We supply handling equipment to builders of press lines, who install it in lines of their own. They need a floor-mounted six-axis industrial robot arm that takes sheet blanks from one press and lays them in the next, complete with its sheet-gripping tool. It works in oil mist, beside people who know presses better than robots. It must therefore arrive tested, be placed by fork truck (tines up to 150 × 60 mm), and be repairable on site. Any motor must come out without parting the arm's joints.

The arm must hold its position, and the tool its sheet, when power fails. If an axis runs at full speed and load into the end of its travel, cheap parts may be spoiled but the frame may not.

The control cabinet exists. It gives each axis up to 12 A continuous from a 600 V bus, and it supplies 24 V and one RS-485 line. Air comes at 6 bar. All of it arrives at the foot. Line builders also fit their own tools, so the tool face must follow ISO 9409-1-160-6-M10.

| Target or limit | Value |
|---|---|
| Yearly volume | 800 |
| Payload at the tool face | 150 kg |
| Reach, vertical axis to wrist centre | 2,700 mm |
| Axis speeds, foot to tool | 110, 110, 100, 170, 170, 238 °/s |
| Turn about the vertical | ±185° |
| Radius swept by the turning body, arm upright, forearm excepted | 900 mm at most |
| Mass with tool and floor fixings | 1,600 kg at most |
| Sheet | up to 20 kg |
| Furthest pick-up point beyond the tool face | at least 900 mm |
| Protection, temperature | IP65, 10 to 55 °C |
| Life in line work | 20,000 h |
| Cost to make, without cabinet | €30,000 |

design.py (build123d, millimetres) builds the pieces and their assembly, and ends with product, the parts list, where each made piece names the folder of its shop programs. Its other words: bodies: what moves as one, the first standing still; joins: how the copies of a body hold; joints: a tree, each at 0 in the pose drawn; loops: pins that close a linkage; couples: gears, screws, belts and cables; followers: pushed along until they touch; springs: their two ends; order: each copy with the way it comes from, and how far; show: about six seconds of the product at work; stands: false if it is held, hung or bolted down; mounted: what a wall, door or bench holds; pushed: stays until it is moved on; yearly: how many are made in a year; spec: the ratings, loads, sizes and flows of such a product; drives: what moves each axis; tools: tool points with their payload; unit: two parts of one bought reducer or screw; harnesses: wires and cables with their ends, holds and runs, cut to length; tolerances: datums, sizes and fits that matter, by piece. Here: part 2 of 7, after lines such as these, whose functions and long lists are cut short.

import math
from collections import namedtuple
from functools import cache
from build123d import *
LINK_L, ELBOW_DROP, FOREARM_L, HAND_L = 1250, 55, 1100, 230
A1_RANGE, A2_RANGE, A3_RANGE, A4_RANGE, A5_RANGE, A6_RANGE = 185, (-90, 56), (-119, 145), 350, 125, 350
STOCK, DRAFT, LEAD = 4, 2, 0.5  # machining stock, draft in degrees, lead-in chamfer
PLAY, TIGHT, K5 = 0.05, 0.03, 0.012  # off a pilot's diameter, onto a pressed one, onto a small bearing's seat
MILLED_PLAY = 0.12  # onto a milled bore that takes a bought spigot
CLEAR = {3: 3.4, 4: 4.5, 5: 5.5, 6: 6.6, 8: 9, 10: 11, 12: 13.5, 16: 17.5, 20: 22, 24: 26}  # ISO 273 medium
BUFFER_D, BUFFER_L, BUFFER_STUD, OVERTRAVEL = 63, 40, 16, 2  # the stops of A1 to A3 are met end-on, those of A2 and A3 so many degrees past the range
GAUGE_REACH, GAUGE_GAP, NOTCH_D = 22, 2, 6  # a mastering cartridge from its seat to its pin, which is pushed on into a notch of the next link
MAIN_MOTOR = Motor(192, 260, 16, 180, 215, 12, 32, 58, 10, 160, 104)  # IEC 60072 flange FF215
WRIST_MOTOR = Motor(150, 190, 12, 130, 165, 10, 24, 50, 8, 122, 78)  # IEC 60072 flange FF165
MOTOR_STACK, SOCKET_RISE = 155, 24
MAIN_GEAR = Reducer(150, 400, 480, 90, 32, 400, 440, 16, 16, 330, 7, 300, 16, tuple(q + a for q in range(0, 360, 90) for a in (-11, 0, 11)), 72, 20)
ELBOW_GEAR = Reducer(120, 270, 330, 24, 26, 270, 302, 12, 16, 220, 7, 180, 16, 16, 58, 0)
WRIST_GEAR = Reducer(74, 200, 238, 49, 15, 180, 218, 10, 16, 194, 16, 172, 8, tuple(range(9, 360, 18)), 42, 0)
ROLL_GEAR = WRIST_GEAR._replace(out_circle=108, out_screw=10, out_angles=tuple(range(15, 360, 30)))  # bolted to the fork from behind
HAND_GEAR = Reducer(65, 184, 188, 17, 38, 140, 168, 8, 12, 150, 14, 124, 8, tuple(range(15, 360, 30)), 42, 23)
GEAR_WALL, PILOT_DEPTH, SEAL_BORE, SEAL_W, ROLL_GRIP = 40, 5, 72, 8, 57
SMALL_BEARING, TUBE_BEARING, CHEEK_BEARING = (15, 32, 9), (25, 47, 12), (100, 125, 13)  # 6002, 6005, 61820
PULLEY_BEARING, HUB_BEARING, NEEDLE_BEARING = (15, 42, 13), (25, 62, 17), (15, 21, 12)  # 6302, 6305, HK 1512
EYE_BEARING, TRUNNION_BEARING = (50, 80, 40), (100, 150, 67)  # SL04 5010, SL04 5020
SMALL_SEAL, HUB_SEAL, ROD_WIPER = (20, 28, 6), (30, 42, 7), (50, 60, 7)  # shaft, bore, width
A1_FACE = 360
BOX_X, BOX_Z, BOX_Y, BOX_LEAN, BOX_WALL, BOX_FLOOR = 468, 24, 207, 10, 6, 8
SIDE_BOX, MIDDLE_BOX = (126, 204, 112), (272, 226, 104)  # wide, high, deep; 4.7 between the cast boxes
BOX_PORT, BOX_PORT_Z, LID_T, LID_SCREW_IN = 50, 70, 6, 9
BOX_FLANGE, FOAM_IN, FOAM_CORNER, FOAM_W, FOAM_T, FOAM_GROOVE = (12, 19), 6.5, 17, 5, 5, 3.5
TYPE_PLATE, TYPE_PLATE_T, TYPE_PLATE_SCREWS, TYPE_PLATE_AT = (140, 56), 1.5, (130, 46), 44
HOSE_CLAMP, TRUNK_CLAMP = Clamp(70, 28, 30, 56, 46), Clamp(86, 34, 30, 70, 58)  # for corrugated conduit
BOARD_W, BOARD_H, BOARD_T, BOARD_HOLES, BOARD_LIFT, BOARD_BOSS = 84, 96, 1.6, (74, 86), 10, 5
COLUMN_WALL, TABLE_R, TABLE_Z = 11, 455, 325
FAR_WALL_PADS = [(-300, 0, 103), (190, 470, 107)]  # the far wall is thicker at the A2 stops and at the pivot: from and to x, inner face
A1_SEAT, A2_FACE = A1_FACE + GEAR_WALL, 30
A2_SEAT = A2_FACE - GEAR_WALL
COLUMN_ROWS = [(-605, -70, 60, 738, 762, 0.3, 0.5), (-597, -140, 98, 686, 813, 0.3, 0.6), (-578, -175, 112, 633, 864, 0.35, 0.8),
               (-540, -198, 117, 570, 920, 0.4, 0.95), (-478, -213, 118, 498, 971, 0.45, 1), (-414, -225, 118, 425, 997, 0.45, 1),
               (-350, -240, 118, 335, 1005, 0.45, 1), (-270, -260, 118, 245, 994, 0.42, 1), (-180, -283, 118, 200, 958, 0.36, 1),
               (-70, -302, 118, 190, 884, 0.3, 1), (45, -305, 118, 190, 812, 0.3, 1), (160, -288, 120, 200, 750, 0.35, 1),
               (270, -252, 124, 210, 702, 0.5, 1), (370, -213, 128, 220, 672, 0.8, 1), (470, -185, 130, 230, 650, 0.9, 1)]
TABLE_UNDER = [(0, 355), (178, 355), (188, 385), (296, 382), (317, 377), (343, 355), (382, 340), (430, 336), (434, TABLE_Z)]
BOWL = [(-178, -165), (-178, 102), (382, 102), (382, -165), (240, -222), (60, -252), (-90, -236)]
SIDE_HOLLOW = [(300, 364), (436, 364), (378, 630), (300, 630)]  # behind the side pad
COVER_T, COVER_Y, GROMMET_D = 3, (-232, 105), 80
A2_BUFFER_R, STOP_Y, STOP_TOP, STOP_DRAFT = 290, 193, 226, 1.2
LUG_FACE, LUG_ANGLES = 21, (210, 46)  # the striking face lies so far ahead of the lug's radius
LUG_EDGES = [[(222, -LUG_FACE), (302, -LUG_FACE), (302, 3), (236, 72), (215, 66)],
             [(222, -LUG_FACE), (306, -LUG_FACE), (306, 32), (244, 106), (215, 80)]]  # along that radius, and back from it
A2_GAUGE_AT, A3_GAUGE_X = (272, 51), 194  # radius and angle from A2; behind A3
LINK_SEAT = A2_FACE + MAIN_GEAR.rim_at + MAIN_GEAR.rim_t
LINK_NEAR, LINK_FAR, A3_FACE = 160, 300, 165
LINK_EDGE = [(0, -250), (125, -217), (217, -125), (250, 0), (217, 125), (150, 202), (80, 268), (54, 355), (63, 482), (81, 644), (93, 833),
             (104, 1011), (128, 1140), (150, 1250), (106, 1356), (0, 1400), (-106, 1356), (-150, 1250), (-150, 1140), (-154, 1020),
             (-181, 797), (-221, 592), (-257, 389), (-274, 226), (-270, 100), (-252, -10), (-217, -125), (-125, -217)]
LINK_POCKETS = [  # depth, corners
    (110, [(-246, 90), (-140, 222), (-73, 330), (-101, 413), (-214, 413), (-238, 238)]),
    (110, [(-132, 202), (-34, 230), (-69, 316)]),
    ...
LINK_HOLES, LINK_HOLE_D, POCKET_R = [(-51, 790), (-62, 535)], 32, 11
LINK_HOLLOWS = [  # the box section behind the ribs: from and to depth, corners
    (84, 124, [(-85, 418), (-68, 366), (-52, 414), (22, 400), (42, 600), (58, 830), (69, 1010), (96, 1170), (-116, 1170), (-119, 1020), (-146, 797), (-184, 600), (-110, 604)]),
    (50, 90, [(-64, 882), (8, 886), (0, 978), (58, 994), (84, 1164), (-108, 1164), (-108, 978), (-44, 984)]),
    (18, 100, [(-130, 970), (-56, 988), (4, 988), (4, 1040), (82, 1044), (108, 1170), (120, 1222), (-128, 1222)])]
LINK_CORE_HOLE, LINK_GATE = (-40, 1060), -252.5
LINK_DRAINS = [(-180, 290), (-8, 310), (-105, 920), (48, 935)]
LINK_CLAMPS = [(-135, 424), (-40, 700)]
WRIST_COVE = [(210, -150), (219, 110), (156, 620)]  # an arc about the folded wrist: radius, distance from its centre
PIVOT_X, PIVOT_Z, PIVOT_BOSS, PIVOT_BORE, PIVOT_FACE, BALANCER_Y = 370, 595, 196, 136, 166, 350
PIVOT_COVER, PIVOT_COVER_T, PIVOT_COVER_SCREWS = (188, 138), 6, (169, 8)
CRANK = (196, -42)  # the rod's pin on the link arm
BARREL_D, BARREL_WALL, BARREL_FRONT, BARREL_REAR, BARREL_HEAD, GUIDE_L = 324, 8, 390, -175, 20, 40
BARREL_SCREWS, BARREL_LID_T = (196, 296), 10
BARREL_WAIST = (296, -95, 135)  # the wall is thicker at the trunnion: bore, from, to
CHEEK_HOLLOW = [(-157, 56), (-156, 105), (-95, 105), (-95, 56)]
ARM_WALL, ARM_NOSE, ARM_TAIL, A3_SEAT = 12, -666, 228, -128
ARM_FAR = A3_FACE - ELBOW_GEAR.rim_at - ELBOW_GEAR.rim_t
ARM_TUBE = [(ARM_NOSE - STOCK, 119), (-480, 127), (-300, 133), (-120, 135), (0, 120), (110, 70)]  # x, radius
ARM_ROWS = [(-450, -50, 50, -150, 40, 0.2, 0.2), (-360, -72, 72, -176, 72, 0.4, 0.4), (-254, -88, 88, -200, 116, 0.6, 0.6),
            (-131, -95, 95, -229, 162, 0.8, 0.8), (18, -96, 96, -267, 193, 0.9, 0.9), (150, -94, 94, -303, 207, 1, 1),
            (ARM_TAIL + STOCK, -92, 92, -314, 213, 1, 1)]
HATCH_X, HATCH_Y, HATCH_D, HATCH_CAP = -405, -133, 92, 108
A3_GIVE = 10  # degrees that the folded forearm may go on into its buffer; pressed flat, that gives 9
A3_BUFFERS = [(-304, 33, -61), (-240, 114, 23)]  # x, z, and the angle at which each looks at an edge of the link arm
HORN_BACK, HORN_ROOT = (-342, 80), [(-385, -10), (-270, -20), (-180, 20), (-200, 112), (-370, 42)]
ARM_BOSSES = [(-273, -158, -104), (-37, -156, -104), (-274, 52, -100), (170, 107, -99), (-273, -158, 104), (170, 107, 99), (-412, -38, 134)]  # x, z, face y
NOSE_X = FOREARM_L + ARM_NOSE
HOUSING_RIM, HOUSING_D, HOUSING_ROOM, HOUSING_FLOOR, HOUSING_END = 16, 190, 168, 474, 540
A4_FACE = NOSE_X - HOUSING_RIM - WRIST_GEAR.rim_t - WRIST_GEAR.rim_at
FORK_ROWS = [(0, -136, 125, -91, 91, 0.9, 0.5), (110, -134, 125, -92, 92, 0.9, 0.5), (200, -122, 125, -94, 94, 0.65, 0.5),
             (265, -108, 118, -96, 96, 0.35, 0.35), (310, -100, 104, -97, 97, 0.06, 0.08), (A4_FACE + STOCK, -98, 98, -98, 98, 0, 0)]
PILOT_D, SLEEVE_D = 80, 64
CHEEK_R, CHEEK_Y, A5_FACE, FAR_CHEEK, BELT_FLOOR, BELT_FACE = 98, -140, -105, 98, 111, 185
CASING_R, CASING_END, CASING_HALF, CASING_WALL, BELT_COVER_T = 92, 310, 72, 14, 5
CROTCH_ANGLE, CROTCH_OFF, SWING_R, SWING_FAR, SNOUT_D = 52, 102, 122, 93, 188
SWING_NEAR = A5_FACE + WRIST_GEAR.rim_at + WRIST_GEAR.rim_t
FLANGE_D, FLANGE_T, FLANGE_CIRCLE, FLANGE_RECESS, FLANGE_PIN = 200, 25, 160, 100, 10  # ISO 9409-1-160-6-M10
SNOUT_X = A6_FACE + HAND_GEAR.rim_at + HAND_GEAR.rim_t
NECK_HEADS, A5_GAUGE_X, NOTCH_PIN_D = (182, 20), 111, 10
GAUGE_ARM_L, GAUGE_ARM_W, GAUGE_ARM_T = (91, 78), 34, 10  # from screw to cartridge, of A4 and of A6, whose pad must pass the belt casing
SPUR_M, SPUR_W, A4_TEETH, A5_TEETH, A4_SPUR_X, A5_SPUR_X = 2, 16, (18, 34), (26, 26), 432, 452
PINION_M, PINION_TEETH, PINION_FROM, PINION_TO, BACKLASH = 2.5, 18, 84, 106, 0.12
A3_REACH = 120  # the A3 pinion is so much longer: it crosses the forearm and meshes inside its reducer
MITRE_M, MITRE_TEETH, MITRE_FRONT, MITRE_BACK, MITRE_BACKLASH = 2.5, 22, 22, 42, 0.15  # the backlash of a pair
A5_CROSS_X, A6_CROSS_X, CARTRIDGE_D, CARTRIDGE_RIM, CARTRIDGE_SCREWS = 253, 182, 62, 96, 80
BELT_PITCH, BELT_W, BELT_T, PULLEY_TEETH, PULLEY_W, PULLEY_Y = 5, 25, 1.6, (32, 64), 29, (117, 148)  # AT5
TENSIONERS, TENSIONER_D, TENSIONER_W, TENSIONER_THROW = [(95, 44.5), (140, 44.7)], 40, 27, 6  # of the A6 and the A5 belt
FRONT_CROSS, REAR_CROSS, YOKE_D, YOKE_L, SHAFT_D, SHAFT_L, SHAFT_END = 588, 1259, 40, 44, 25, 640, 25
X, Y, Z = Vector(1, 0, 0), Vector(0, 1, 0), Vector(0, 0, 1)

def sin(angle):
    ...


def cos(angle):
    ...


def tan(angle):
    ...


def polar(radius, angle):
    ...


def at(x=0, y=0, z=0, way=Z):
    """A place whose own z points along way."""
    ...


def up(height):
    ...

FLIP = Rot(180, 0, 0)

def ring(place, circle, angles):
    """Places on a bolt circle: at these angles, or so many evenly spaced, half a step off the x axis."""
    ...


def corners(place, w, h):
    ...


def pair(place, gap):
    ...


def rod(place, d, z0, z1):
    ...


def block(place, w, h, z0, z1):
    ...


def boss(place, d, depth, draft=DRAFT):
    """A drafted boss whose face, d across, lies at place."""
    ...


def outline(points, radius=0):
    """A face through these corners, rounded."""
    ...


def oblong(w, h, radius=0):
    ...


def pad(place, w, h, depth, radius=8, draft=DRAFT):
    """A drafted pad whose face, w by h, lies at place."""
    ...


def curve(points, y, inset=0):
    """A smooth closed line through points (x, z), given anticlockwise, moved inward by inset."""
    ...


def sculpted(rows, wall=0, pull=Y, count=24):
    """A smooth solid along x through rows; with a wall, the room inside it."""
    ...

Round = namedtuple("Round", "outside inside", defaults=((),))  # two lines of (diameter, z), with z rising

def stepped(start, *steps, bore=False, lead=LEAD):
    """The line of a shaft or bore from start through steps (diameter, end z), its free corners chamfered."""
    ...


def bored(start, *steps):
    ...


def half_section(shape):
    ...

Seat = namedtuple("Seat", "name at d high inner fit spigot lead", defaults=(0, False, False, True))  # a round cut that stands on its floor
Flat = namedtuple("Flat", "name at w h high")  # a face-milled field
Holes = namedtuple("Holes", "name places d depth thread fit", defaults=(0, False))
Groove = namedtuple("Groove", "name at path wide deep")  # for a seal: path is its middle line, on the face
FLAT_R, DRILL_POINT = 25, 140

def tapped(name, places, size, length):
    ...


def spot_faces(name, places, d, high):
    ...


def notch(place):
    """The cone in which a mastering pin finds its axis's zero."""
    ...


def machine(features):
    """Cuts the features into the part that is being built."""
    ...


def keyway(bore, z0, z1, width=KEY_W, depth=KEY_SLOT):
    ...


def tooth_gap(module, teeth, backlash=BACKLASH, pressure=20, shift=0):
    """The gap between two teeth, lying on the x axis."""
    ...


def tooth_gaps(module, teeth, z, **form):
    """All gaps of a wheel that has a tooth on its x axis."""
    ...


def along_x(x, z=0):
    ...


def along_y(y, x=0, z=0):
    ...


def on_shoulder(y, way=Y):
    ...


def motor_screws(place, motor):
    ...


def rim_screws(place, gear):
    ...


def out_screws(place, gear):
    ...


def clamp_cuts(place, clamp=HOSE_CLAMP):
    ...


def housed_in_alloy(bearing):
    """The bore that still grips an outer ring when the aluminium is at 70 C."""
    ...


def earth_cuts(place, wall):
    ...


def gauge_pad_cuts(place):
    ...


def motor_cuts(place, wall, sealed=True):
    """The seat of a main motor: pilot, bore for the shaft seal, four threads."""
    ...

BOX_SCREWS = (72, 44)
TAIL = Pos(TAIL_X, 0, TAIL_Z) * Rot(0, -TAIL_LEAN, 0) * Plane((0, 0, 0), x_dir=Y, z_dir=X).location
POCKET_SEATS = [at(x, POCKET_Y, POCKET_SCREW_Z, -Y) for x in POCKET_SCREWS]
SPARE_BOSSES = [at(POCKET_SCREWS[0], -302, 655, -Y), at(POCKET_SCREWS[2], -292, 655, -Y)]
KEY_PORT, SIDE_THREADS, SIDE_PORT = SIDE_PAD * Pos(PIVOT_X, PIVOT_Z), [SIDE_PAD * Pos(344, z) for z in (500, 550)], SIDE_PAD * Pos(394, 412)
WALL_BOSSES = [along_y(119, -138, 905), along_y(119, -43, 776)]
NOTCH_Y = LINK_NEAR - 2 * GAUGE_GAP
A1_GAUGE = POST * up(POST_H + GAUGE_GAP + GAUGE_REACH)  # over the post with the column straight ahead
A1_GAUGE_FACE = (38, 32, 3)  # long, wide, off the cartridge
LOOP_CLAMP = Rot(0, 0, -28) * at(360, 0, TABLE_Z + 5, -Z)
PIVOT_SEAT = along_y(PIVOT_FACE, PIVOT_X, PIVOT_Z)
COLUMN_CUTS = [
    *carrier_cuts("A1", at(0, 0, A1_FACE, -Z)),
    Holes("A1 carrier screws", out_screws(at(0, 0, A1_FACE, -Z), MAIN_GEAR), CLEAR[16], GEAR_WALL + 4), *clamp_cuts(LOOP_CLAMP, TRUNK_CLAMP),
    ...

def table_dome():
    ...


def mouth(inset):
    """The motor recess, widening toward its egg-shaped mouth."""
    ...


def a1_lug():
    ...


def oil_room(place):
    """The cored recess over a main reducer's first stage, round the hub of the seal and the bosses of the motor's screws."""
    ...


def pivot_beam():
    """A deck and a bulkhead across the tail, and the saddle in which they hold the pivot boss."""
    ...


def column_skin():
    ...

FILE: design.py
@cache
def column_room():
    with BuildPart() as bowl:
        add(sculpted(COLUMN_ROWS[2:], COLUMN_WALL, count=30))
        add(block(TAIL, 900, 900, -14, 200), mode=Mode.SUBTRACT)
        add(rod(on_shoulder(0), MAIN_GEAR.case + 30, A2_SEAT - 2, 140), mode=Mode.SUBTRACT)
        extrude(up(380) * outline(BOWL, 30), 700)
        extrude(Plane.XZ.offset(-COVER_Y[0] - 18) * outline(SIDE_HOLLOW, 16), 70, Y)
        add([mouth(-COLUMN_WALL), table_dome(), block(Pos(), 2000, 2000, 0, TABLE_Z + 22)], mode=Mode.SUBTRACT)
        add([rod(PIVOT_SEAT, PIVOT_BOSS + 2, -PIVOT_FACE, 0), pivot_beam()], mode=Mode.SUBTRACT)
        add([block(along_y(y, (start + end) / 2), end - start, 3000, 0, 50) for start, end, y in FAR_WALL_PADS], mode=Mode.SUBTRACT)
        add([rod(place, 44, -44, 0) for place in POCKET_SEATS + SPARE_BOSSES], mode=Mode.SUBTRACT)
        add([boss(place * up(-20) * FLIP, 24, 12, 15) for place in WALL_BOSSES], mode=Mode.SUBTRACT)
    with BuildPart() as underside:
        revolve(Rot(0, 0, 100) * (Plane.XZ * outline([*TABLE_UNDER, (436, 286), (0, 286)])), Axis.Z)
        add([a1_lug(), boss(LOOP_CLAMP * up(STOCK), TRUNK_CLAMP.wide + 8, 60)], mode=Mode.SUBTRACT)
    with BuildPart() as room:
        add(bowl.part)
        add(mouth(0))
        add([rod(on_shoulder(0), MAIN_GEAR.case + 8, A2_FACE + PILOT_DEPTH, 160), rod(on_shoulder(0), 62, -30, 50), rod(Pos(), 62, 340, 420)])
        add([oil_room(on_shoulder(A2_FACE)), oil_room(at(0, 0, A1_FACE, -Z))])
        add(rod(on_shoulder(A2_FACE), MAIN_GEAR.case + 8, -8, 10) - boss(on_shoulder(A2_FACE + 11), MAIN_GEAR.out + 14, 20, 5))
        add(underside.part)
        add([rod(PIVOT_SEAT, PIVOT_BORE, -PIVOT_FACE - 4, 20), rod(PIVOT_SEAT, PIVOT_BOSS + 6, -PIVOT_FACE - 70, 3 - PIVOT_FACE), rod(SIDE_PORT, GROMMET_D, -75, 10)])
        extrude(Pos(14 - MAIN_GEAR.out_circle / 2, 0, 480) * oblong(74, 104, 10), 520)  # way for the driver
        extrude(Pos(362, -5, 300) * oblong(84, 190, 30), 110)  # the L-shaped harness slot, open to the rear
        extrude(at(380, -40, 384, X) * oblong(188, 60, 20), 100)
        extrude(Pos(-228, -202, 540) * oblong(46, 100, 20), 60)  # way for the A2 cables
        extrude(along_y(80, 318, 438) * oblong(150, 76, 30), 70)  # window in the far wall
    return room.part


def column_casting():
    with BuildPart() as column:
        add(column_skin())
        add([column_room(), block(A1_GAUGE * Pos(0, A1_GAUGE_FACE[2]), *A1_GAUGE_FACE[:2], 0, STOCK)], mode=Mode.SUBTRACT, clean=False)
    return column.part


def make_column():
    with BuildPart() as column:
        add(column_casting(), clean=False)
        machine(COLUMN_CUTS)
    return column.part


# ================================================================ link arm
CRANK_SEAT = along_y(LINK_FAR + 2, *CRANK)
CRANK_PIN_D, CRANK_PIN_DEPTH, CRANK_FLANGE, CRANK_GRIP, CRANK_SCREWS = 60, 90, 100, 9, (80, 8)
LINK_CLAMP_SEATS = [along_y(LINK_FAR + 4, x, z) for x, z in LINK_CLAMPS]
GAUGE_Y = NOTCH_Y + GAUGE_GAP + GAUGE_REACH
LINK_GAUGES = [along_y(GAUGE_Y, *polar(*A2_GAUGE_AT)), along_y(GAUGE_Y, A3_GAUGE_X, LINK_L)]
LINK_EARTH = along_y(LINK_FAR - 2, -135, 560)
A3_FILLER = along_y(A3_FACE + GEAR_WALL, 0, LINK_L)
LINK_CUTS = [
    Seat("A2 reducer face", at(0, LINK_SEAT, 0, -Y), MAIN_GEAR.rim + 8, STOCK + 1, 380),
    Seat("A2 reducer pilot", at(0, LINK_SEAT + 18, 0, -Y), MAIN_GEAR.spigot + MILLED_PLAY, 18, 380, True),
    tapped("A2 reducer screws", rim_screws(at(0, LINK_SEAT, 0, -Y), MAIN_GEAR), 16, 32),
    Seat("A3 reducer pilot", at(0, A3_FACE, LINK_L, -Y), ELBOW_GEAR.out + MILLED_PLAY, PILOT_DEPTH, 0, True),
    Holes("A3 carrier screws", out_screws(at(0, A3_FACE, LINK_L, -Y), ELBOW_GEAR), CLEAR[16], GEAR_WALL + 4),
    *spot_faces("screw face", [*out_screws(A3_FILLER, ELBOW_GEAR), A3_FILLER], 32, 4),
    tapped("greasing hole of the A3 reducer", [A3_FILLER], 16, 16), Holes("grease way", [A3_FILLER], 10, GEAR_WALL + 1),
    Holes("drain holes", [along_y(LINK_FAR, x, z) for x, z in LINK_DRAINS], CLEAR[6], 80),
    Seat("crank face", CRANK_SEAT, CRANK_FLANGE + 10, STOCK + 1), Seat("crank pin seat", CRANK_SEAT * up(-CRANK_PIN_DEPTH), CRANK_PIN_D, CRANK_PIN_DEPTH, 44, True),
    *clamp_cuts(LINK_CLAMP_SEATS[0]), *clamp_cuts(LINK_CLAMP_SEATS[1]),
    tapped("crank screws", ring(CRANK_SEAT, *CRANK_SCREWS), 8, 24), *earth_cuts(LINK_EARTH, 12),
    Seat("gauge well", LINK_GAUGES[0], 32, STOP_TOP - GAUGE_Y + 1), Seat("gauge face", LINK_GAUGES[1], 26, 4), tapped("zero gauges", LINK_GAUGES, 12, GAUGE_REACH + 2)]


@cache
def link_casting():
    crown = [(0, 0), (25, 1), (50, 2.2), (75, 4), (98, 7.5), (118, 14), (132, 27), (LINK_FAR - LINK_NEAR, 48)]  # depth, inset
    with BuildPart() as link:
        add(Solid.make_loft([curve(LINK_EDGE, LINK_NEAR + depth, inset) for depth, inset in crown]))
        for depth, points in LINK_POCKETS:
            extrude(along_y(LINK_NEAR - 1) * outline([(x, -z) for x, z in points], POCKET_R), depth + 1, taper=DRAFT, mode=Mode.SUBTRACT)
        hub = [(MAIN_GEAR.rim - 1, LINK_SEAT - STOCK), (MAIN_GEAR.rim, LINK_NEAR), (MAIN_GEAR.rim - 4, 205), (380, 276)]
        add(along_y(0) * Solid.revolve(half_section(Round(hub)), 360, Axis.Z))
        add(boss(along_y(LINK_FAR + 2, 0, LINK_L), 262, 60, 10))
        for angle, edge, side in zip(LUG_ANGLES, LUG_EDGES, (1, -1)):  # stop lugs
            top = outline([(along, side * back) for along, back in edge], 6).outer_wire()
            foot = top.offset_2d((STOP_TOP - LINK_NEAR) * tan(STOP_DRAFT))
            add(Solid.make_loft([along_y(y) * Rot(0, 0, -angle) * wire for y, wire in ((LINK_NEAR, foot), (STOP_TOP, top))], True))
        add(pad(LINK_GAUGES[1] * Pos(-20, 0, 2), 70, 30, GAUGE_Y + 2 - LINK_NEAR, 12))  # ear of the A3 cartridge
        add([boss(at(0, 204, 0, -Y), 420, 100), boss(at(0, A3_FACE + GEAR_WALL + 2, LINK_L, -Y), 234, 100)], mode=Mode.SUBTRACT)
        add(boss(CRANK_SEAT * up(STOCK), CRANK_FLANGE, CRANK_SEAT.position.Y + STOCK - LINK_NEAR - LEAD, 1.2))
        add([boss(along_y(LINK_SEAT + 30), 388, 40), rod(along_y(LINK_SEAT), 412, 16, 34)], mode=Mode.SUBTRACT)  # oil room of the A2 reducer
        add(pad(along_y(LINK_NEAR + 30, 0, -240), 70, 26, 30, 4, 1.2))  # gate pad
        add(pad(at(-52, LINK_NEAR + 58, 662, -Y) * Rot(0, 0, -2.5), 14, 190, 13, 6, 40))  # ridge along the middle pocket
        add([boss(place * up(STOCK), HOSE_CLAMP.wide + 8, 12) for place in LINK_CLAMP_SEATS])
        add([boss(at(x, 198, z, -Y), 46, 110, 1.5) for x, z in (CRANK, (-216, 62), (72, 218))], mode=Mode.SUBTRACT)
    return link.part


@cache
def link_room():
    with BuildPart() as room:
        for start, end, points in LINK_HOLLOWS:
            extrude(along_y(LINK_NEAR + start) * outline([(x, -z) for x, z in points], 8), end - start)
        add(rod(along_y(0, 0, LINK_L), 266, 0, LINK_FAR), mode=Mode.SUBTRACT)
        add([rod(along_y(0, x, z), LINK_HOLE_D, LINK_NEAR + 60, LINK_FAR + 12) for x, z in LINK_HOLES])
        add(rod(along_y(LINK_NEAR, *LINK_CORE_HOLE), LINK_HOLE_D, -20, 30))
    return room.part


def wrist_cove():
    """The front ribs are set back, so that the belt casing rolls freely with the forearm folded onto its stop, even with the buffer pressed flat."""
    wrist = up(LINK_L) * Rot(0, 90 - A3_RANGE[1] - OVERTRAVEL - A3_GIVE, 0) * along_x(-FOREARM_L, -ELBOW_DROP)
    points = [(r, 0, x) for r, x in WRIST_COVE]
    ends = Wire.make_polygon([points[-1], (0, 0, points[-1][2]), (0, 0, points[0][2]), points[0]], False)
    return wrist * Rot(0, 0, 180) * Solid.revolve(Face(Wire([Edge.make_three_point_arc(*points), *ends.edges()])), 360, Axis.Z)


def make_link_arm():
    with BuildPart() as link:
        add(link_casting())
        add([link_room(), wrist_cove(), block(along_y(LINK_NEAR, 0, LINK_GATE - 10), 100, 20, -1, 40)], mode=Mode.SUBTRACT)
        machine(LINK_CUTS)
    return link.part


# ================================================================ counterbalance barrel: z toward the rod's eye, x along the trunnion
TRUNNION_ROOT = BALANCER_Y - PIVOT_FACE
NIP = 0.5  # the retainer bears on the inner rings alone
TRUNNION_END = TRUNNION_ROOT + 2 * TRUNNION_BEARING[2] - NIP
GUIDE_FOOT = BARREL_FRONT - BARREL_HEAD
GUIDE_TOP = GUIDE_FOOT + GUIDE_L + ROD_WIPER[2]
BARREL_LID_SCREWS = corners(at(0, 0, BARREL_REAR, -Z), *BARREL_SCREWS[::-1])
BARREL_DRAINS = [*pair(along_x(BARREL_D / 2 + 5, -140) * Rot(0, 0, 90), 170), along_x(BARREL_D / 2, 340)]
BARREL_CUTS = [
    Seat("lid face", at(0, 0, BARREL_REAR, -Z), 410, STOCK + 1, 296), tapped("lid screws", BARREL_LID_SCREWS, 12, 28),
    Holes("vents", ring(up(BARREL_FRONT), 205, 8), CLEAR[6], 24),
    Holes("drains", [Rot(0, 0, turn) * p for turn in (0, 180) for p in BARREL_DRAINS], CLEAR[6], 46),
    Seat("guide face", up(GUIDE_TOP), 100, STOCK + 1, 40), Seat("guide seat", up(GUIDE_FOOT - 1), ROD_WIPER[1], GUIDE_TOP - GUIDE_FOOT + 1, 48, True),
    Seat("trunnion end", along_x(TRUNNION_END), 120, STOCK + 1), tapped("retaining screw", [along_x(TRUNNION_END)], 16, 34),
    Seat("trunnion", along_x(TRUNNION_ROOT), 140, TRUNNION_END - TRUNNION_ROOT + 1, TRUNNION_BEARING[0] - PLAY, True, True)]


@cache
def barrel_skin():
    side, half = BARREL_D / 2 + 7, BARREL_SCREWS[0] / 2 + 16
    shell = [(BARREL_D, BARREL_REAR - STOCK), (BARREL_D, -28), (BARREL_D + 20, -22), (BARREL_D + 20, 22), (BARREL_D, 28), (BARREL_D, BARREL_FRONT - 26),
             (BARREL_D - 12, BARREL_FRONT - 10), (BARREL_D - 40, BARREL_FRONT - 3), (100, BARREL_FRONT + 3), (88, GUIDE_TOP + STOCK)]
    with BuildPart() as skin:
        revolve(Rot(0, 0, 180) * half_section(Round(shell)), Axis.Z)
        cheeks = [(side, 0), (side - 4, half), (4 - side, half), (-side, 0), (4 - side, -half), (side - 4, -half)]
        extrude(up(BARREL_REAR - STOCK) * outline(cheeks, 14), STOCK - BARREL_REAR)
        add(boss(along_x(TRUNNION_ROOT + STOCK), 118, 50, 40))
        add(rod(along_x(0), TRUNNION_BEARING[0] + 2 * STOCK, TRUNNION_ROOT, TRUNNION_END + STOCK))
        add(rod(along_x(0), 400, TRUNNION_ROOT - PIVOT_COVER_T - 5, 250) - rod(along_x(0), 118, 0, 300), mode=Mode.SUBTRACT)
        add(block(along_x(1 - side), 600, 400, -20, 0), mode=Mode.SUBTRACT)
    return skin.part


@cache
def barrel_room():
    bore, floor = BARREL_D - 2 * BARREL_WALL, BARREL_FRONT - BARREL_HEAD
    with BuildPart() as room:
        waist, start, end = BARREL_WAIST
        revolve(half_section(Round([(bore, BARREL_REAR - 20), (bore, start - 30), (waist, start), (waist, end), (bore, end + 30),
                                    (bore, floor - 10), (bore - 20, floor), (50, floor), (50, GUIDE_TOP + 20)])), Axis.Z)
        add(rod(along_x(0), 56, 0, TRUNNION_END - 46))
        add(rod(Pos(), bore, start - 40, end + 40) & block(Pos(-bore / 2, 0), bore + 60, bore + 20, start - 40, end + 40))  # no waist away from the trunnion
        for cheek, top in ((1, -12), (-1, -50)):  # the corners of the cheeks are cored
            for side in (-1, 1):
                extrude(up(BARREL_REAR + 44) * outline([(cheek * x, side * y) for x, y in CHEEK_HOLLOW], 6), top - BARREL_REAR - 44)
    return room.part


def make_balancer_barrel():
    with BuildPart() as barrel:
        add(barrel_skin())
        add(barrel_room(), mode=Mode.SUBTRACT)
        machine(BARREL_CUTS)
    return barrel.part


# ================================================================ forearm
NOSE = at(ARM_NOSE, 0, -ELBOW_DROP, -X)
WRIST_MOTOR_SEATS = [along_x(ARM_TAIL, k * MOTOR_STACK - ELBOW_DROP) * Rot(0, 0, 90) for k in (1, -1, 0)]  # A4, A5, A6
A3_MOTOR_SEAT = at(0, A3_SEAT, 0, -Y)
HATCH = at(HATCH_X, HATCH_Y, -ELBOW_DROP + 5, -Y)
A3_BUFFER_SEATS = [Pos(x, STOP_Y, z) * Rot(0, 90 - angle, 0) for x, z, angle in A3_BUFFERS]
A3_NOTCH = along_y(NOTCH_Y, A3_GAUGE_X)  # under its cartridge with the forearm square to the link arm
ARM_BOSS_SEATS = [at(x, y, z, Y * math.copysign(1, y)) for x, z, y in ARM_BOSSES]
ARM_CLAMPS = [Pos(-262, 0, 128) * Rot(0, 0, 20), at(176, -102, -82, -Y)]
THROUGH_THREADS, PLUG_SUNK = [ARM_BOSS_SEATS[0], *ARM_BOSS_SEATS[3:]], 3  # set screws close them
JOINT_PLUG = Pos(165, 0, 212)
ARM_EARTH = at(110, -92.5, -200, -Y)
FOREARM_CUTS = [
    Seat("A3 reducer face", along_y(ARM_FAR), ELBOW_GEAR.rim + 14, 24, 250),
    Seat("A3 reducer pilot", along_y(ARM_FAR - 42), ELBOW_GEAR.spigot + MILLED_PLAY, 42, 250, True),
    tapped("A3 reducer screws", rim_screws(along_y(ARM_FAR), ELBOW_GEAR), 12, 27),
    tapped("buffer studs", A3_BUFFER_SEATS, 12, BUFFER_STUD + 3), notch(A3_NOTCH),
    Seat("A3 motor face", A3_MOTOR_SEAT, 270, 9, 60), *motor_cuts(A3_MOTOR_SEAT, 22, False),
    Seat("hatch face", HATCH, HATCH_CAP + 14, STOCK + 1, 70), Seat("hatch", HATCH * up(-30), HATCH_D, 30, 70),
    tapped("accessory threads", ARM_BOSS_SEATS[1:3], 8, 10), tapped("through threads", THROUGH_THREADS, 8, 46), *clamp_cuts(ARM_CLAMPS[1]),
    Seat("wrist face", NOSE, 250, STOCK + 1, 170), Seat("wrist pilot", NOSE * up(-42), HOUSING_D, 42, 170, True),
    tapped("wrist screws", rim_screws(NOSE, WRIST_GEAR), 10, 22),
    Flat("motor face", along_x(ARM_TAIL, -ELBOW_DROP + 4), 550, 200, STOCK + 1),
    *(Seat("motor pilot", seat * up(-25), WRIST_MOTOR.pilot + MILLED_PLAY / 2, 25, 116, True) for seat in WRIST_MOTOR_SEATS),
    tapped("motor screws", [p for seat in WRIST_MOTOR_SEATS for p in motor_screws(seat, WRIST_MOTOR)], 10, 21),
    clamp_cuts(ARM_CLAMPS[0])[1], *earth_cuts(ARM_EARTH, 13), tapped("greasing hole of the rear joints", [JOINT_PLUG], 16, 22)]


def arm_tube(wall, start):
    """The round part of the forearm."""
    points = [(r - wall, 0, x) for x, r in ARM_TUBE]
    side = Wire([Edge.make_spline(points), *Wire.make_polygon([points[-1], (0, 0, points[-1][2]), (0, 0, points[0][2]), points[0]], False).edges()])
    return along_x(0, -ELBOW_DROP) * Rot(0, 0, 135) * (Solid.revolve(Face(side), 360, Axis.Z) & block(Pos(), 400, 400, start, 200))


def stop_horn():
    """The abutment behind both A3 buffers, and its root."""
    edge = [(seat * Pos(side * (BUFFER_D / 2 + 2), 0)).position for seat in A3_BUFFER_SEATS for side in (1, -1)]
    horn = [*((p.X, p.Z) for p in edge), HORN_BACK]
    return Solid.make_loft([Wire.make_polygon([(x, y, z) for x, z in points]) for y, points in ((60, HORN_ROOT), (NOTCH_Y, horn), (STOP_TOP, horn))], True)


@cache
def forearm_skin():
    with BuildPart() as skin:
        add(sculpted(ARM_ROWS))
        add(arm_tube(0, -700))
        add(boss(along_y(ARM_FAR + STOCK), ELBOW_GEAR.rim + 2, ARM_FAR + STOCK - 1))
        add(boss(A3_MOTOR_SEAT * up(STOCK), 254, 70, 8))
        add(boss(HATCH * up(STOCK), HATCH_CAP + 6, 30, 15))
        add([stop_horn(), boss(A3_NOTCH, 26, NOTCH_Y - 85, 4)])
        add([boss(place, 26, 45, 6) for place in ARM_BOSS_SEATS])
        add([boss(place, HOSE_CLAMP.wide + 8, 44) for place in (ARM_CLAMPS[0], ARM_CLAMPS[1] * up(STOCK))])
        add(boss(JOINT_PLUG, 44, 14, 10))
    return skin.part


@cache
def forearm_room():
    with BuildPart() as room:
        add(sculpted(ARM_ROWS, ARM_WALL))
        add(arm_tube(ARM_WALL, ARM_NOSE + 40))
        add([block(along_x(ARM_TAIL), 900, 400, -24, 50), rod(A3_MOTOR_SEAT, 250, -32, 20), rod(along_y(ARM_FAR), 326, -40, 30),
             rod(along_y(ARM_FAR), 368, -ARM_WALL, 30), rod(ARM_BOSS_SEATS[-1], 32, -28, 0)], mode=Mode.SUBTRACT)
        add([rod(NOSE, HOUSING_D - 2 * STOCK, -50, 20), rod(A3_MOTOR_SEAT, SEAL_BORE, -70, 20), rod(HATCH, HATCH_D - 2 * STOCK, -50, 20)])
        add(rod(A3_MOTOR_SEAT, 230, -70, -31))
        add([rod(along_y(ARM_FAR), ELBOW_GEAR.spigot - 2 * STOCK, -45, 30), rod(along_y(ARM_FAR), ELBOW_GEAR.spigot + 8, -76, -41)])
        add([rod(seat, WRIST_MOTOR.pilot - 2 * STOCK, -30, 20) for seat in WRIST_MOTOR_SEATS])
    return room.part


def make_forearm():
    with BuildPart() as arm:
        add(forearm_skin())
        add(forearm_room(), mode=Mode.SUBTRACT, clean=False)
        machine(FOREARM_CUTS)
    return arm.part


# ================================================================ wrist fork
def casing_outline(inset):
    r, half, end = CASING_R - inset, CASING_HALF - inset, CASING_END - inset
    with BuildSketch() as casing:
        Circle(r)
        with Locations((end - 34 + inset, half - 34 + inset), (end - 34 + inset, 34 - inset - half)):
            Circle(34 - inset)
        lean = math.degrees(math.atan2(CASING_R - CASING_HALF, CASING_END - 34))
        nose, heel = Vector(polar(r, 90 - lean)), Vector(CASING_END - 34, CASING_HALF - 34) + Vector(polar(34 - inset, 90 - lean))
        add(outline([(nose.X, -nose.Y), (heel.X, -heel.Y), (end, 34 - CASING_HALF), (end, CASING_HALF - 34), (heel.X, heel.Y), (nose.X, nose.Y)]))
    return casing.sketch.face()


def crotch(offset, y0, y1):
    """The room around the crotch's wedge, in which the swing body's snout turns."""
    apex = offset / sin(CROTCH_ANGLE)
    tip = apex + 150 / tan(CROTCH_ANGLE)
    return Solid.extrude(along_y(y0) * outline([(-150, -150), (tip, -150), (apex, 0), (tip, 150), (-150, 150)]), Y * (y1 - y0))


def cartridge_screws(place):
    return ring(place, CARTRIDGE_SCREWS, (90, 270))


def cartridge_cuts(place):
    """The seat of a mitre cartridge; place is the apex of its gear."""
    depth = BELT_FLOOR - MITRE_BACK + 1
    return [Seat("cartridge seat", place * up(BELT_FLOOR - depth), CARTRIDGE_D, depth - SHIM_T, CARTRIDGE_D - 10, True),
            tapped("cartridge screws", cartridge_screws(place * up(BELT_FLOOR - SHIM_T)), 6, 12)]


SHIM_T = 0.5
CROSS_AXES = [along_y(0, x) for x in (A5_CROSS_X, A6_CROSS_X)]
BELT_COVER_SCREWS = [*(polar(CASING_R - 7, a) for a in (112, 157, 203, 248)), (CASING_END - 7, 30), (CASING_END - 7, -30),
                     *((x, side * (CASING_R - 7 - x * (CASING_R - CASING_HALF) / (CASING_END - 34))) for x in (40, 115, 190, 265) for side in (-1, 1))]
A5_BUFFERS = [Rot(turn, 0, 0) * Rot(0, -CROTCH_ANGLE, 0) * Pos(132, 0, -CROTCH_OFF) for turn in (0, 180)]
A5_GAUGE = at(A5_GAUGE_X, A5_FACE - GAUGE_REACH, 0, -Y)
GAUGE_ARM_LIFT, GAUGE_ARM_TIPS = GAUGE_GAP + GAUGE_REACH - GAUGE_ARM_T, [Pos(0, long, GAUGE_ARM_T) for long in GAUGE_ARM_L]
A4_NOTCH_X, A6_NOTCH_Z = NOSE_X - 11, -12  # on the rims of the input housing and the tool flange
A4_GAUGE_ARM = along_y(WRIST_GEAR.rim / 2 + GAUGE_ARM_LIFT, A4_NOTCH_X - GAUGE_ARM_L[0]) * Rot(0, 0, -90)
FORK_DRAIN = at(245, 0, -100, -Z)
FORK_PLUG = Pos(238, 0, 100)
TENSIONER_SEATS = [along_y(BELT_FLOOR - SHIM_T) * Pos(*spot) * Rot(0, 0, turn) * Pos(-TENSIONER_THROW, 0) for spot, turn in zip(TENSIONERS, (0, 180))]

FORK_CUTS = [
    Flat("cover face", along_y(BELT_FACE, (CASING_END - CASING_R) / 2), CASING_END + CASING_R + 16, 2 * CASING_R + 12, STOCK + 1),
    *(Seat("cartridge face", axis * up(BELT_FLOOR - SHIM_T), 76, 3, 50) for axis in CROSS_AXES),
    *(seat for axis in CROSS_AXES for seat in spot_faces("ear face", cartridge_screws(axis * up(BELT_FLOOR - SHIM_T)), 24, 3)),
    *cartridge_cuts(CROSS_AXES[0]), *cartridge_cuts(CROSS_AXES[1]),
    Seat("cheek bearing seat", along_y(FAR_CHEEK - 1), housed_in_alloy(CHEEK_BEARING), BELT_FLOOR - FAR_CHEEK - 1, 110, True),
    tapped("cover screws", [along_y(BELT_FACE) * Pos(p) for p in BELT_COVER_SCREWS], 5, 13),
    Seat("cap face", at(0, CHEEK_Y, 0, -Y), 2 * CHEEK_R + 4, STOCK + 1, 66),
    Seat("cap pilot", at(0, A5_FACE + STOCK + 1, 0, -Y), PILOT_D, A5_FACE + STOCK + 1 - CHEEK_Y, 66, True),
    Holes("A5 carrier screws", out_screws(at(0, CHEEK_Y, 0, -Y), WRIST_GEAR), CLEAR[8], A5_FACE - CHEEK_Y + 1),
    Seat("A4 face", along_x(A4_FACE), WRIST_GEAR.out + 10, STOCK + 1, 50),
    Seat("sleeve head", along_x(A4_FACE - PILOT_DEPTH), PILOT_D, PILOT_DEPTH, 50, True),
    Seat("sleeve seat", along_x(A5_CROSS_X + MITRE_BACK - 2), SLEEVE_D, A4_FACE - PILOT_DEPTH - A5_CROSS_X - MITRE_BACK + 2, 50, True),
    tapped("A4 carrier screws", out_screws(along_x(A4_FACE), ROLL_GEAR), 10, 26),
    *spot_faces("tensioner face", TENSIONER_SEATS, 24, 3), tapped("tensioner screws", TENSIONER_SEATS, 6, 15),
    tapped("oil plugs", [FORK_PLUG, FORK_DRAIN], 16, 15), Holes("oil ways", [FORK_PLUG, FORK_DRAIN], 10, 38),
    *spot_faces("scallop", ring(along_x(A4_FACE - 10), *NECK_HEADS), 20, 11),
    tapped("buffer studs", A5_BUFFERS, 8, 15), *gauge_pad_cuts(A4_GAUGE_ARM),
    Seat("gauge pocket", A5_GAUGE, 28, 18), tapped("zero gauge", [A5_GAUGE], 12, GAUGE_REACH + 4)]
CHEEK_FACE = (2 * CHEEK_R + 8, 2 * CHEEK_R + 8)  # the field that is milled on the near cheek's inner side
PLUG_FACE = 44  # and on the bosses of the oil plugs


@cache
def fork_skin():
    with BuildPart() as skin:
        add(sculpted(FORK_ROWS, pull=Z, count=16))
        add(rod(at(0, 0, 0, -Y), 2 * CHEEK_R, 90, STOCK - CHEEK_Y))
        extrude(along_y(70) * casing_outline(0), BELT_FACE + STOCK - 70, Y)
        add([boss(place * up(STOCK - 1), 33, 23, 10) for place in (FORK_PLUG, FORK_DRAIN)])
        add([pad(at(A5_GAUGE_X + 6, CHEEK_Y, 0, -Y), 36, 62, 14, 16, 10), pad(A4_GAUGE_ARM * Pos(0, -19, STOCK - 1), GAUGE_ARM_W, 54, 43, 4, 1)])
    return skin.part


@cache
def fork_room():
    with BuildPart() as gears:
        extrude(up(-66) * outline([(140, -102), (220, -96), (A5_CROSS_X + MITRE_BACK + 2, -52), (A5_CROSS_X + MITRE_BACK + 2, 60), (250, 84), (140, 84)], 10), 132)
        add(crotch(CROTCH_OFF + 12, -150, 150), mode=Mode.SUBTRACT)
        add([rod(axis, CARTRIDGE_D + 22, MITRE_BACK + 1, 100) for axis in CROSS_AXES], mode=Mode.SUBTRACT)
    with BuildPart() as belts:
        extrude(along_y(BELT_FLOOR - 2) * casing_outline(CASING_WALL), 80, Y)
        add([rod(axis, 74, 100, BELT_FLOOR + 2) for axis in CROSS_AXES], mode=Mode.SUBTRACT)
        add([rod(place, 20, 100, BELT_FLOOR + 2) for axis in CROSS_AXES for place in cartridge_screws(axis)], mode=Mode.SUBTRACT)
        add([rod(place, 20, -10, 2 + SHIM_T) for place in TENSIONER_SEATS], mode=Mode.SUBTRACT)
    with BuildPart() as room:
        add(crotch(CROTCH_OFF, A5_FACE - 1, FAR_CHEEK))
        add(rod(along_y(A5_FACE), 2 * CHEEK_R - 2, -2, STOCK - 1), mode=Mode.SUBTRACT)
        add([gears.part, belts.part])
        add([rod(axis, CARTRIDGE_D - 2 * STOCK, 30, 130) for axis in CROSS_AXES])
        add([rod(along_y(0), CHEEK_BEARING[1] - 2 * STOCK, 90, 130), rod(along_y(0), PILOT_D - 2 * STOCK, -160, -90)])
        add(rod(along_x(0), SLEEVE_D - 2 * STOCK, 280, A4_FACE + 20))
    return room.part


def make_wrist_fork():
    with BuildPart() as fork:
        add(fork_skin())
        add(fork_room(), mode=Mode.SUBTRACT, clean=False)
        add([block(along_y(A5_FACE), *CHEEK_FACE, 0, 20), *(block(place, PLUG_FACE, PLUG_FACE, 0, STOCK) for place in (FORK_PLUG, FORK_DRAIN))], mode=Mode.SUBTRACT, clean=False)
        machine(FORK_CUTS)
    return fork.part


# ================================================================ swing body
SNOUT = at(0, 0, 0, -X)
SNOUT_CARTRIDGE = SNOUT * Rot(0, 0, 90)
A5_CASE_SCREWS = [p for p in rim_screws(at(0, SWING_NEAR, 0, -Y), WRIST_GEAR) if p.position.X > -100]  # none where the A6 shaft passes
TRUNNION_SCREWS = ring(along_y(SWING_FAR), 82, 6)
SWING_PLUG, NOTCH_PIN_SEAT, NOTCH_PIN_SUNK = at(-137, 2 - SNOUT_D / 2, 0, -Y), at(A5_GAUGE_X, SWING_NEAR, 0, -Y), 16
A6_GAUGE_ARM = along_y(FLANGE_D / 2 + GAUGE_ARM_LIFT, GAUGE_ARM_L[1] - HAND_L - A6_NOTCH_Z) * Rot(0, 0, 90)
SWING_CUTS = [
    Seat("A5 reducer face", at(0, SWING_NEAR, 0, -Y), 2 * SWING_R + 4, 56, 160),
    Seat("A5 reducer pilot", at(0, SWING_NEAR + 12, 0, -Y), WRIST_GEAR.spigot + MILLED_PLAY / 2, 12, 160, True),
    tapped("A5 reducer screws", A5_CASE_SCREWS, 10, 23),
    Seat("trunnion face", along_y(SWING_FAR), 130, STOCK + 1, 50), Holes("notch pin", [NOTCH_PIN_SEAT], NOTCH_PIN_D, NOTCH_PIN_SUNK + 1, fit=True),
    Seat("trunnion seat", along_y(MITRE_BACK), SLEEVE_D, SWING_FAR - MITRE_BACK, 50, True), tapped("trunnion screws", TRUNNION_SCREWS, 6, 13),
    Seat("A6 reducer face", SNOUT * up(-SNOUT_X), SNOUT_D + 10, STOCK + 1, 120),
    Seat("A6 reducer pilot", SNOUT * up(-SNOUT_X - 12), HAND_GEAR.spigot + MILLED_PLAY / 2, 12, 96, True),
    tapped("A6 reducer screws", rim_screws(SNOUT * up(-SNOUT_X), HAND_GEAR), 8, 17),
    Flat("cartridge face", SNOUT * up(BELT_FLOOR - SHIM_T), 104, 74, STOCK + 1), *cartridge_cuts(SNOUT_CARTRIDGE),
    *gauge_pad_cuts(A6_GAUGE_ARM), Seat("plug face", SWING_PLUG, 18, STOCK), tapped("grease plug", [SWING_PLUG], 10, 11), Holes("grease way", [SWING_PLUG], 8, 58),
    Holes("way to the mitre gears", [SNOUT * Pos(43, 23, BELT_FLOOR - SHIM_T)], 8, 24)]


@cache
def swing_skin():
    barrel = [(2 * SWING_R, SWING_NEAR - STOCK), (2 * SWING_R, 70), (2 * SWING_R - 8, 82), (2 * SWING_R - 30, 89), (124, 91), (120, SWING_FAR + STOCK)]
    with BuildPart() as skin:
        add(rod(SNOUT, SNOUT_D, 60, STOCK - SNOUT_X))
        add(rod(along_y(0), 2 * SWING_R - 2, -120, SWING_NEAR - STOCK), mode=Mode.SUBTRACT)
        add([along_y(0) * Solid.revolve(half_section(Round(barrel)), 360, Axis.Z), pad(A6_GAUGE_ARM * up(STOCK - 1), GAUGE_ARM_W, 18, 29, 4, 1)])
    return skin.part


@cache
def swing_room():
    cup = [(WRIST_GEAR.spigot - 2 * STOCK, -70), (WRIST_GEAR.spigot - 2 * STOCK, -12), (212, 4), (212, 66), (192, 76)]
    with BuildPart() as room:
        add(along_y(0) * Solid.revolve(half_section(Round(cup)), 360, Axis.Z))
        add([rod(along_y(0), 100, MITRE_BACK + 1, 90), rod(SNOUT, 80, MITRE_BACK + 1, 130) & block(along_y(0), 400, 400, SWING_NEAR + 13, 90)], mode=Mode.SUBTRACT)
        add(rod(SNOUT, 124, 92, 130), mode=Mode.SUBTRACT)
        add([rod(along_y(0), SLEEVE_D - 2 * STOCK, 30, 120), rod(SNOUT, CARTRIDGE_D - 2 * STOCK, 30, 130)])
        extrude(SNOUT * up(BELT_FLOOR + 3) * oblong(106, 76, FLAT_R + 1), 50)
        add(rod(SNOUT, HAND_GEAR.spigot - 2 * STOCK, -SNOUT_X - 8, 170))
    return room.part


def make_swing_body():
    with BuildPart() as swing:
        add(swing_skin())
        add(swing_room(), mode=Mode.SUBTRACT)
        machine(SWING_CUTS)
    return swing.part


# ================================================================ connection boxes: origin at the cable port, z out of the base
def box_middle(size):
    return Pos(0, BOX_Z + size[1] / 2 - BOX_PORT_Z)


def box_mouth(size):
    return box_middle(size) * up(size[2]) * Rot(-BOX_LEAN, 0, 0)


def lid_screws(size):
    return corners(Pos(), size[0] - 2 * LID_SCREW_IN, size[1] - 2 * LID_SCREW_IN)


def clipped(w, h, corner, radius):
    """An oblong with its corners cut off."""
    quarter = [(w / 2, h / 2 - corner), (w / 2 - corner, h / 2)]
    half = quarter + [(-x, y) for x, y in quarter[::-1]]
    return outline(half + [(x, -y) for x, y in half[::-1]], radius)


def foam_path(size):
    return clipped(size[0] - 2 * FOAM_IN, round(size[1] / cos(BOX_LEAN)) - 2 * FOAM_IN, FOAM_CORNER, 8).outer_wire()


BOARD_SEAT, BOX_EARTH = Pos(0, 88, BOX_FLOOR + BOARD_BOSS), Pos(0, 122, BOX_FLOOR + 10)
BOX_DRAFT = 1.1
TYPE_PLATE_SEAT = box_middle(MIDDLE_BOX) * Pos(0, MIDDLE_BOX[1] / 2 - 1, MIDDLE_BOX[2] + 30) * Rot(BOX_DRAFT, 0, 0) * along_y(0, 0, TYPE_PLATE_AT - MIDDLE_BOX[2] - 30)


def box_cuts(size):
    return [Holes("cable port", [FLIP], BOX_PORT, BOX_FLOOR + 1), Holes("box screws", corners(FLIP, *BOX_SCREWS), CLEAR[8], BOX_FLOOR + 1),
            *([tapped("board posts", corners(BOARD_SEAT, *BOARD_HOLES), 3, 7), Holes("earth thread", [BOX_EARTH], 8, 14, 12)] if size == SIDE_BOX
              else [tapped("type plate screws", corners(TYPE_PLATE_SEAT, *TYPE_PLATE_SCREWS), 3, 6)]),
            Flat("lid face", box_mouth(size), size[0] + 24, size[1] + 28, 5), Groove("seal groove", box_mouth(size), foam_path(size), FOAM_W, FOAM_GROOVE),
            tapped("lid screws", [box_mouth(size) * p for p in lid_screws(size)], 5, 13)]


def box_shell(size, wall=0):
    w, h, deep = size
    return pad(box_middle(size) * up(deep + 30), w - 2 - 2 * wall, h - 2 - 2 * wall, deep + 30, 9 - wall, BOX_DRAFT)


@cache
def box_room(size):
    (w, h, deep), (wide, thick) = size, BOX_FLANGE
    with BuildPart() as room:
        add(box_shell(size, BOX_WALL))
        add([block(Pos(), 600, 600, 0, BOX_FLOOR), block(box_mouth(size), 500, 500, -thick, 100)], mode=Mode.SUBTRACT)
        extrude(box_middle(size) * up(deep / 2) * clipped(w - 2 * wide, h - 2 * wide, FOAM_CORNER - 3, 5), deep / 2 + 30, Z)
        if size == SIDE_BOX:
            add([boss(BOX_EARTH, 22, 11, 5), *(boss(place, 10, BOARD_BOSS + 1, 5) for place in corners(BOARD_SEAT, *BOARD_HOLES))], mode=Mode.SUBTRACT)
        else:
            add([boss(place * up(-12) * FLIP, 10, 7, 10) for place in corners(TYPE_PLATE_SEAT, *TYPE_PLATE_SCREWS)], mode=Mode.SUBTRACT)
    return room.part


@cache
def box_casting(size):
    with BuildPart() as box:
        add(box_shell(size))
        add([box_room(size), block(box_mouth(size), 500, 500, 3, 100)], mode=Mode.SUBTRACT)
    return box.part


def make_box(size):
    with BuildPart() as box:
        add(box_casting(size))
        machine(box_cuts(size))
    return box.part


def make_connection_box():
    return make_box(SIDE_BOX)


def make_interface_box():
    return make_box(MIDDLE_BOX)


# ================================================================ turned pieces, each along its own z
def turned(shape, features=(), keyed=0):
    with BuildPart() as piece:
        revolve(Rot(0, 0, 180) * half_section(shape), Axis.Z)
        if keyed:
            add(keyway(keyed, shape.outside[0][1], shape.outside[-1][1]), mode=Mode.SUBTRACT)
        if features:
            machine(features)
    return piece.part


def geared(shape, module, teeth, z0, z1, bore):
    with BuildPart() as gear:
        add(turned(shape, keyed=bore))
        extrude(tooth_gaps(module, teeth, z0), z1 - z0, Z, mode=Mode.SUBTRACT)
    return gear.part


SPINDLE_D, TUBE_D, TUBE_BORE, TUBE_NOSE, A4_STUB_D = 15, 25, 16, 24.5, 35
SPINDLE, TUBE = SPINDLE_D + K5, TUBE_D + K5
SPINDLE_HUB, TUBE_HUB = SPINDLE_D - 0.02, TUBE_D - 0.02  # R6 bores of the keyed and pressed hubs
SPINDLE_SLIP, TUBE_SLIP = SPINDLE + 0.03, TUBE + 0.03  # F7 bores of the keyed hubs that go on by hand

# ---------------------------------------------------------------- input pinion of A1 to A3, from the motor's flange
PINION_HUB, PINION_NECK, PINION_WELL, PINION_START, PINION_TIP = 55, 38, 18, 6, PINION_M * (PINION_TEETH + 2)
PINION_KEYWAY = (PINION_START, MAIN_MOTOR.reach - 6, MAIN_MOTOR.key, 3.3)  # DIN 6885, 10 wide; it is blind, so its broach is a single slotting tooth


def pinion_blank(more=0):
    neck, start, end = MAIN_MOTOR.reach + 6 + more, PINION_FROM + more, PINION_TO + more
    return Round([*stepped(PINION_START, (PINION_HUB, neck))[:2], (PINION_HUB, neck - 8),
                  (PINION_TIP, neck),  # the teeth pass clear of the seal's lip, and this cone leads it onto the hub
                  (PINION_NECK, neck), (PINION_NECK, start), (PINION_TIP, start), *stepped(start, (PINION_TIP, end))[2:]],
                 [*bored(PINION_START, (MAIN_MOTOR.shaft, MAIN_MOTOR.reach))[:2], (MAIN_MOTOR.shaft, MAIN_MOTOR.reach), (CLEAR[10], MAIN_MOTOR.reach), (CLEAR[10], PINION_TO),
                  *([(PINION_WELL, PINION_TO), (PINION_WELL, end)] if more else [])])


def motor_pinion(more):
    with BuildPart() as pinion:
        add(geared(pinion_blank(more), PINION_M, PINION_TEETH, PINION_FROM + more, PINION_TO + more, 0))
        add(keyway(MAIN_MOTOR.shaft, *PINION_KEYWAY), mode=Mode.SUBTRACT)
    return pinion.part


def make_input_pinion():
    return motor_pinion(0)


def make_a3_pinion():
    return motor_pinion(A3_REACH)


# ---------------------------------------------------------------- spur gears at the wrist's input
def spur_blank(teeth, x, bore, *hub):
    line = stepped(x, (SPUR_M * (teeth + 2), x + SPUR_W), *hub, lead=0.4)
    return Round(line, bored(x, (bore, line[-1][1])))


A4_PINION = spur_blank(A4_TEETH[0], A4_SPUR_X, SPINDLE_HUB, (28, HOUSING_FLOOR - 1), (22, HOUSING_FLOOR))
A4_WHEEL = spur_blank(A4_TEETH[1], A4_SPUR_X, A4_STUB_D)
A5_PINION = spur_blank(A5_TEETH[0], A5_SPUR_X, SPINDLE_HUB, (28, HOUSING_FLOOR - 1), (22, HOUSING_FLOOR))
A5_WHEEL = spur_blank(A5_TEETH[1], A5_SPUR_X, TUBE_SLIP, (38, HOUSING_FLOOR - 1), (32, HOUSING_FLOOR))


def make_a4_pinion():
    return geared(A4_PINION, SPUR_M, A4_TEETH[0], A4_SPUR_X, A4_SPUR_X + SPUR_W, SPINDLE_HUB)


def make_a4_wheel():
    return geared(A4_WHEEL, SPUR_M, A4_TEETH[1], A4_SPUR_X, A4_SPUR_X + SPUR_W, A4_STUB_D)


def make_a5_pinion():
    return geared(A5_PINION, SPUR_M, A5_TEETH[0], A5_SPUR_X, A5_SPUR_X + SPUR_W, SPINDLE_HUB)


def make_a5_wheel():
    return geared(A5_WHEEL, SPUR_M, A5_TEETH[1], A5_SPUR_X, A5_SPUR_X + SPUR_W, TUBE_SLIP)


# ---------------------------------------------------------------- mitre gears, with the apex at the origin
MITRE_R = MITRE_M * MITRE_TEETH / 2
MITRE_TIP = (MITRE_R + MITRE_M * cos(45), MITRE_R - MITRE_M * sin(45))
MITRE_TOE = 0.72


def mitre_blank(bore):
    (r, z), toe = MITRE_TIP, MITRE_TIP[1] * MITRE_TOE
    return Round([(2 * r * MITRE_TOE, toe), (2 * r, z), (2 * r - 12, z + 6), (40, z + 6), (40, MITRE_BACK - 1), (bore + 7, MITRE_BACK - 1), (bore + 7, MITRE_BACK)],
                 [(2 * r * MITRE_TOE - 1, toe), (34, MITRE_FRONT), *bored(MITRE_FRONT, (bore, MITRE_BACK))[:-2], (bore, MITRE_BACK)])


def mitre_gap():
    teeth = MITRE_TEETH / cos(45)
    back = Plane((0, 0, 2 * MITRE_R), x_dir=(1, 0, -1), z_dir=(1, 0, 1))
    return back * tooth_gap(MITRE_M, teeth, MITRE_BACKLASH / 2)


def mitre(bore):
    gap = mitre_gap().outer_wire()
    space = Solid.make_loft([gap.scale(k, about=(0, 0, 0)) for k in (0.6, 1.1)], True)
    with BuildPart() as gear:
        add(turned(mitre_blank(bore), keyed=bore))
        with PolarLocations(0, MITRE_TEETH):
            add(space, mode=Mode.SUBTRACT)
    return gear.part


def make_mitre_gear():
    return mitre(SPINDLE_HUB)


def make_hollow_mitre_gear():
    return mitre(TUBE_HUB)


# ---------------------------------------------------------------- pulleys
GROOVE_FLOOR, GROOVE_DEPTH, GROOVE_FLANK, GROOVE_EDGE = 2.55, 1.1, 25, 0.25  # AT5: the belt's teeth seat on the floor
PULLEY_D = [round(BELT_PITCH / math.pi * teeth - 1.2, 1) for teeth in PULLEY_TEETH]
PULLEY_END, RIM_SEAT, RIM_T = PULLEY_Y[1] + PULLEY_W + 1, 92, 1.5
SLEEVE_END, SPINDLE_BEARING_Y = PULLEY_Y[0] - 3, PULLEY_Y[0] + PULLEY_W - SMALL_BEARING[2]
SMALL_PULLEY = Round(stepped(PULLEY_Y[0], (22, PULLEY_Y[0] + 1), (PULLEY_D[0] + 1, PULLEY_Y[0] + PULLEY_W), (30, PULLEY_END - 1), (22, PULLEY_END), lead=0.4),
                     bored(PULLEY_Y[0], (SPINDLE_HUB, PULLEY_END - 9), (SPINDLE_D + 2, PULLEY_END)))


def large_pulley(y, start, hub, *bore):
    return Round(stepped(start, (hub, y), (RIM_SEAT + 0.1, y + RIM_T), (PULLEY_D[1] + 1, y + PULLEY_W - RIM_T), (RIM_SEAT + 0.1, y + PULLEY_W), lead=0.3), bored(start, *bore))


A6_PULLEY = large_pulley(PULLEY_Y[0], SLEEVE_END, 36, (TUBE_SLIP, SPINDLE_BEARING_Y - 1), (28, SPINDLE_BEARING_Y), (housed_in_alloy(SMALL_BEARING), PULLEY_Y[0] + PULLEY_W))
A5_PULLEY = large_pulley(PULLEY_Y[1], PULLEY_Y[0] + PULLEY_W, 22, (SPINDLE_HUB, PULLEY_Y[1] + PULLEY_W))


def toothed_bar(size):
    """The corners of the section of AT5 pulley bar; size is 0 for the small one and 1 for the large."""
    teeth, r, mouth = PULLEY_TEETH[size], PULLEY_D[size] / 2, GROOVE_FLOOR / 2 + GROOVE_DEPTH * tan(GROOVE_FLANK)
    half = [(r - GROOVE_DEPTH, GROOVE_FLOOR / 2), (r - GROOVE_EDGE, mouth - GROOVE_EDGE * tan(GROOVE_FLANK)), (r, mouth + GROOVE_EDGE)]
    groove = [*((radius, -off) for radius, off in half[::-1]), *half]
    return [polar(radius, (k + 0.5) * 360 / teeth + math.degrees(off / radius)) for k in range(teeth) for radius, off in groove]


def pulley(shape, size, bore):
    with BuildPart() as wheel:
        add(turned(shape, keyed=bore))
        extrude(outline(toothed_bar(size)), PULLEY_END + 1, Z, mode=Mode.INTERSECT)
    return wheel.part


def make_small_pulley():
    return pulley(SMALL_PULLEY, 0, SPINDLE_HUB)


def make_a6_pulley():
    return pulley(A6_PULLEY, 1, TUBE_SLIP)


def make_a5_pulley():
    return pulley(A5_PULLEY, 1, SPINDLE_HUB)


# ---------------------------------------------------------------- shafts
MITRE_KEY, PULLEY_KEY, SPUR_KEY = (MITRE_FRONT + MITRE_BACK) / 2, PULLEY_Y[1], A5_SPUR_X + 11
YOKE_KEY = SHAFT_END / 2
PULLEY_BEARING_Y, HUB_BEARING_Y, REAR_BEARING_X = PULLEY_Y[0] - PULLEY_BEARING[2], SLEEVE_END - HUB_BEARING[2], HOUSING_END - SMALL_BEARING[2]
CROSS_SEAL_Y, HUB_SEAL_Y, REAR_SEAL_X = PULLEY_BEARING_Y - 10, HUB_BEARING_Y - 11, REAR_BEARING_X - 9
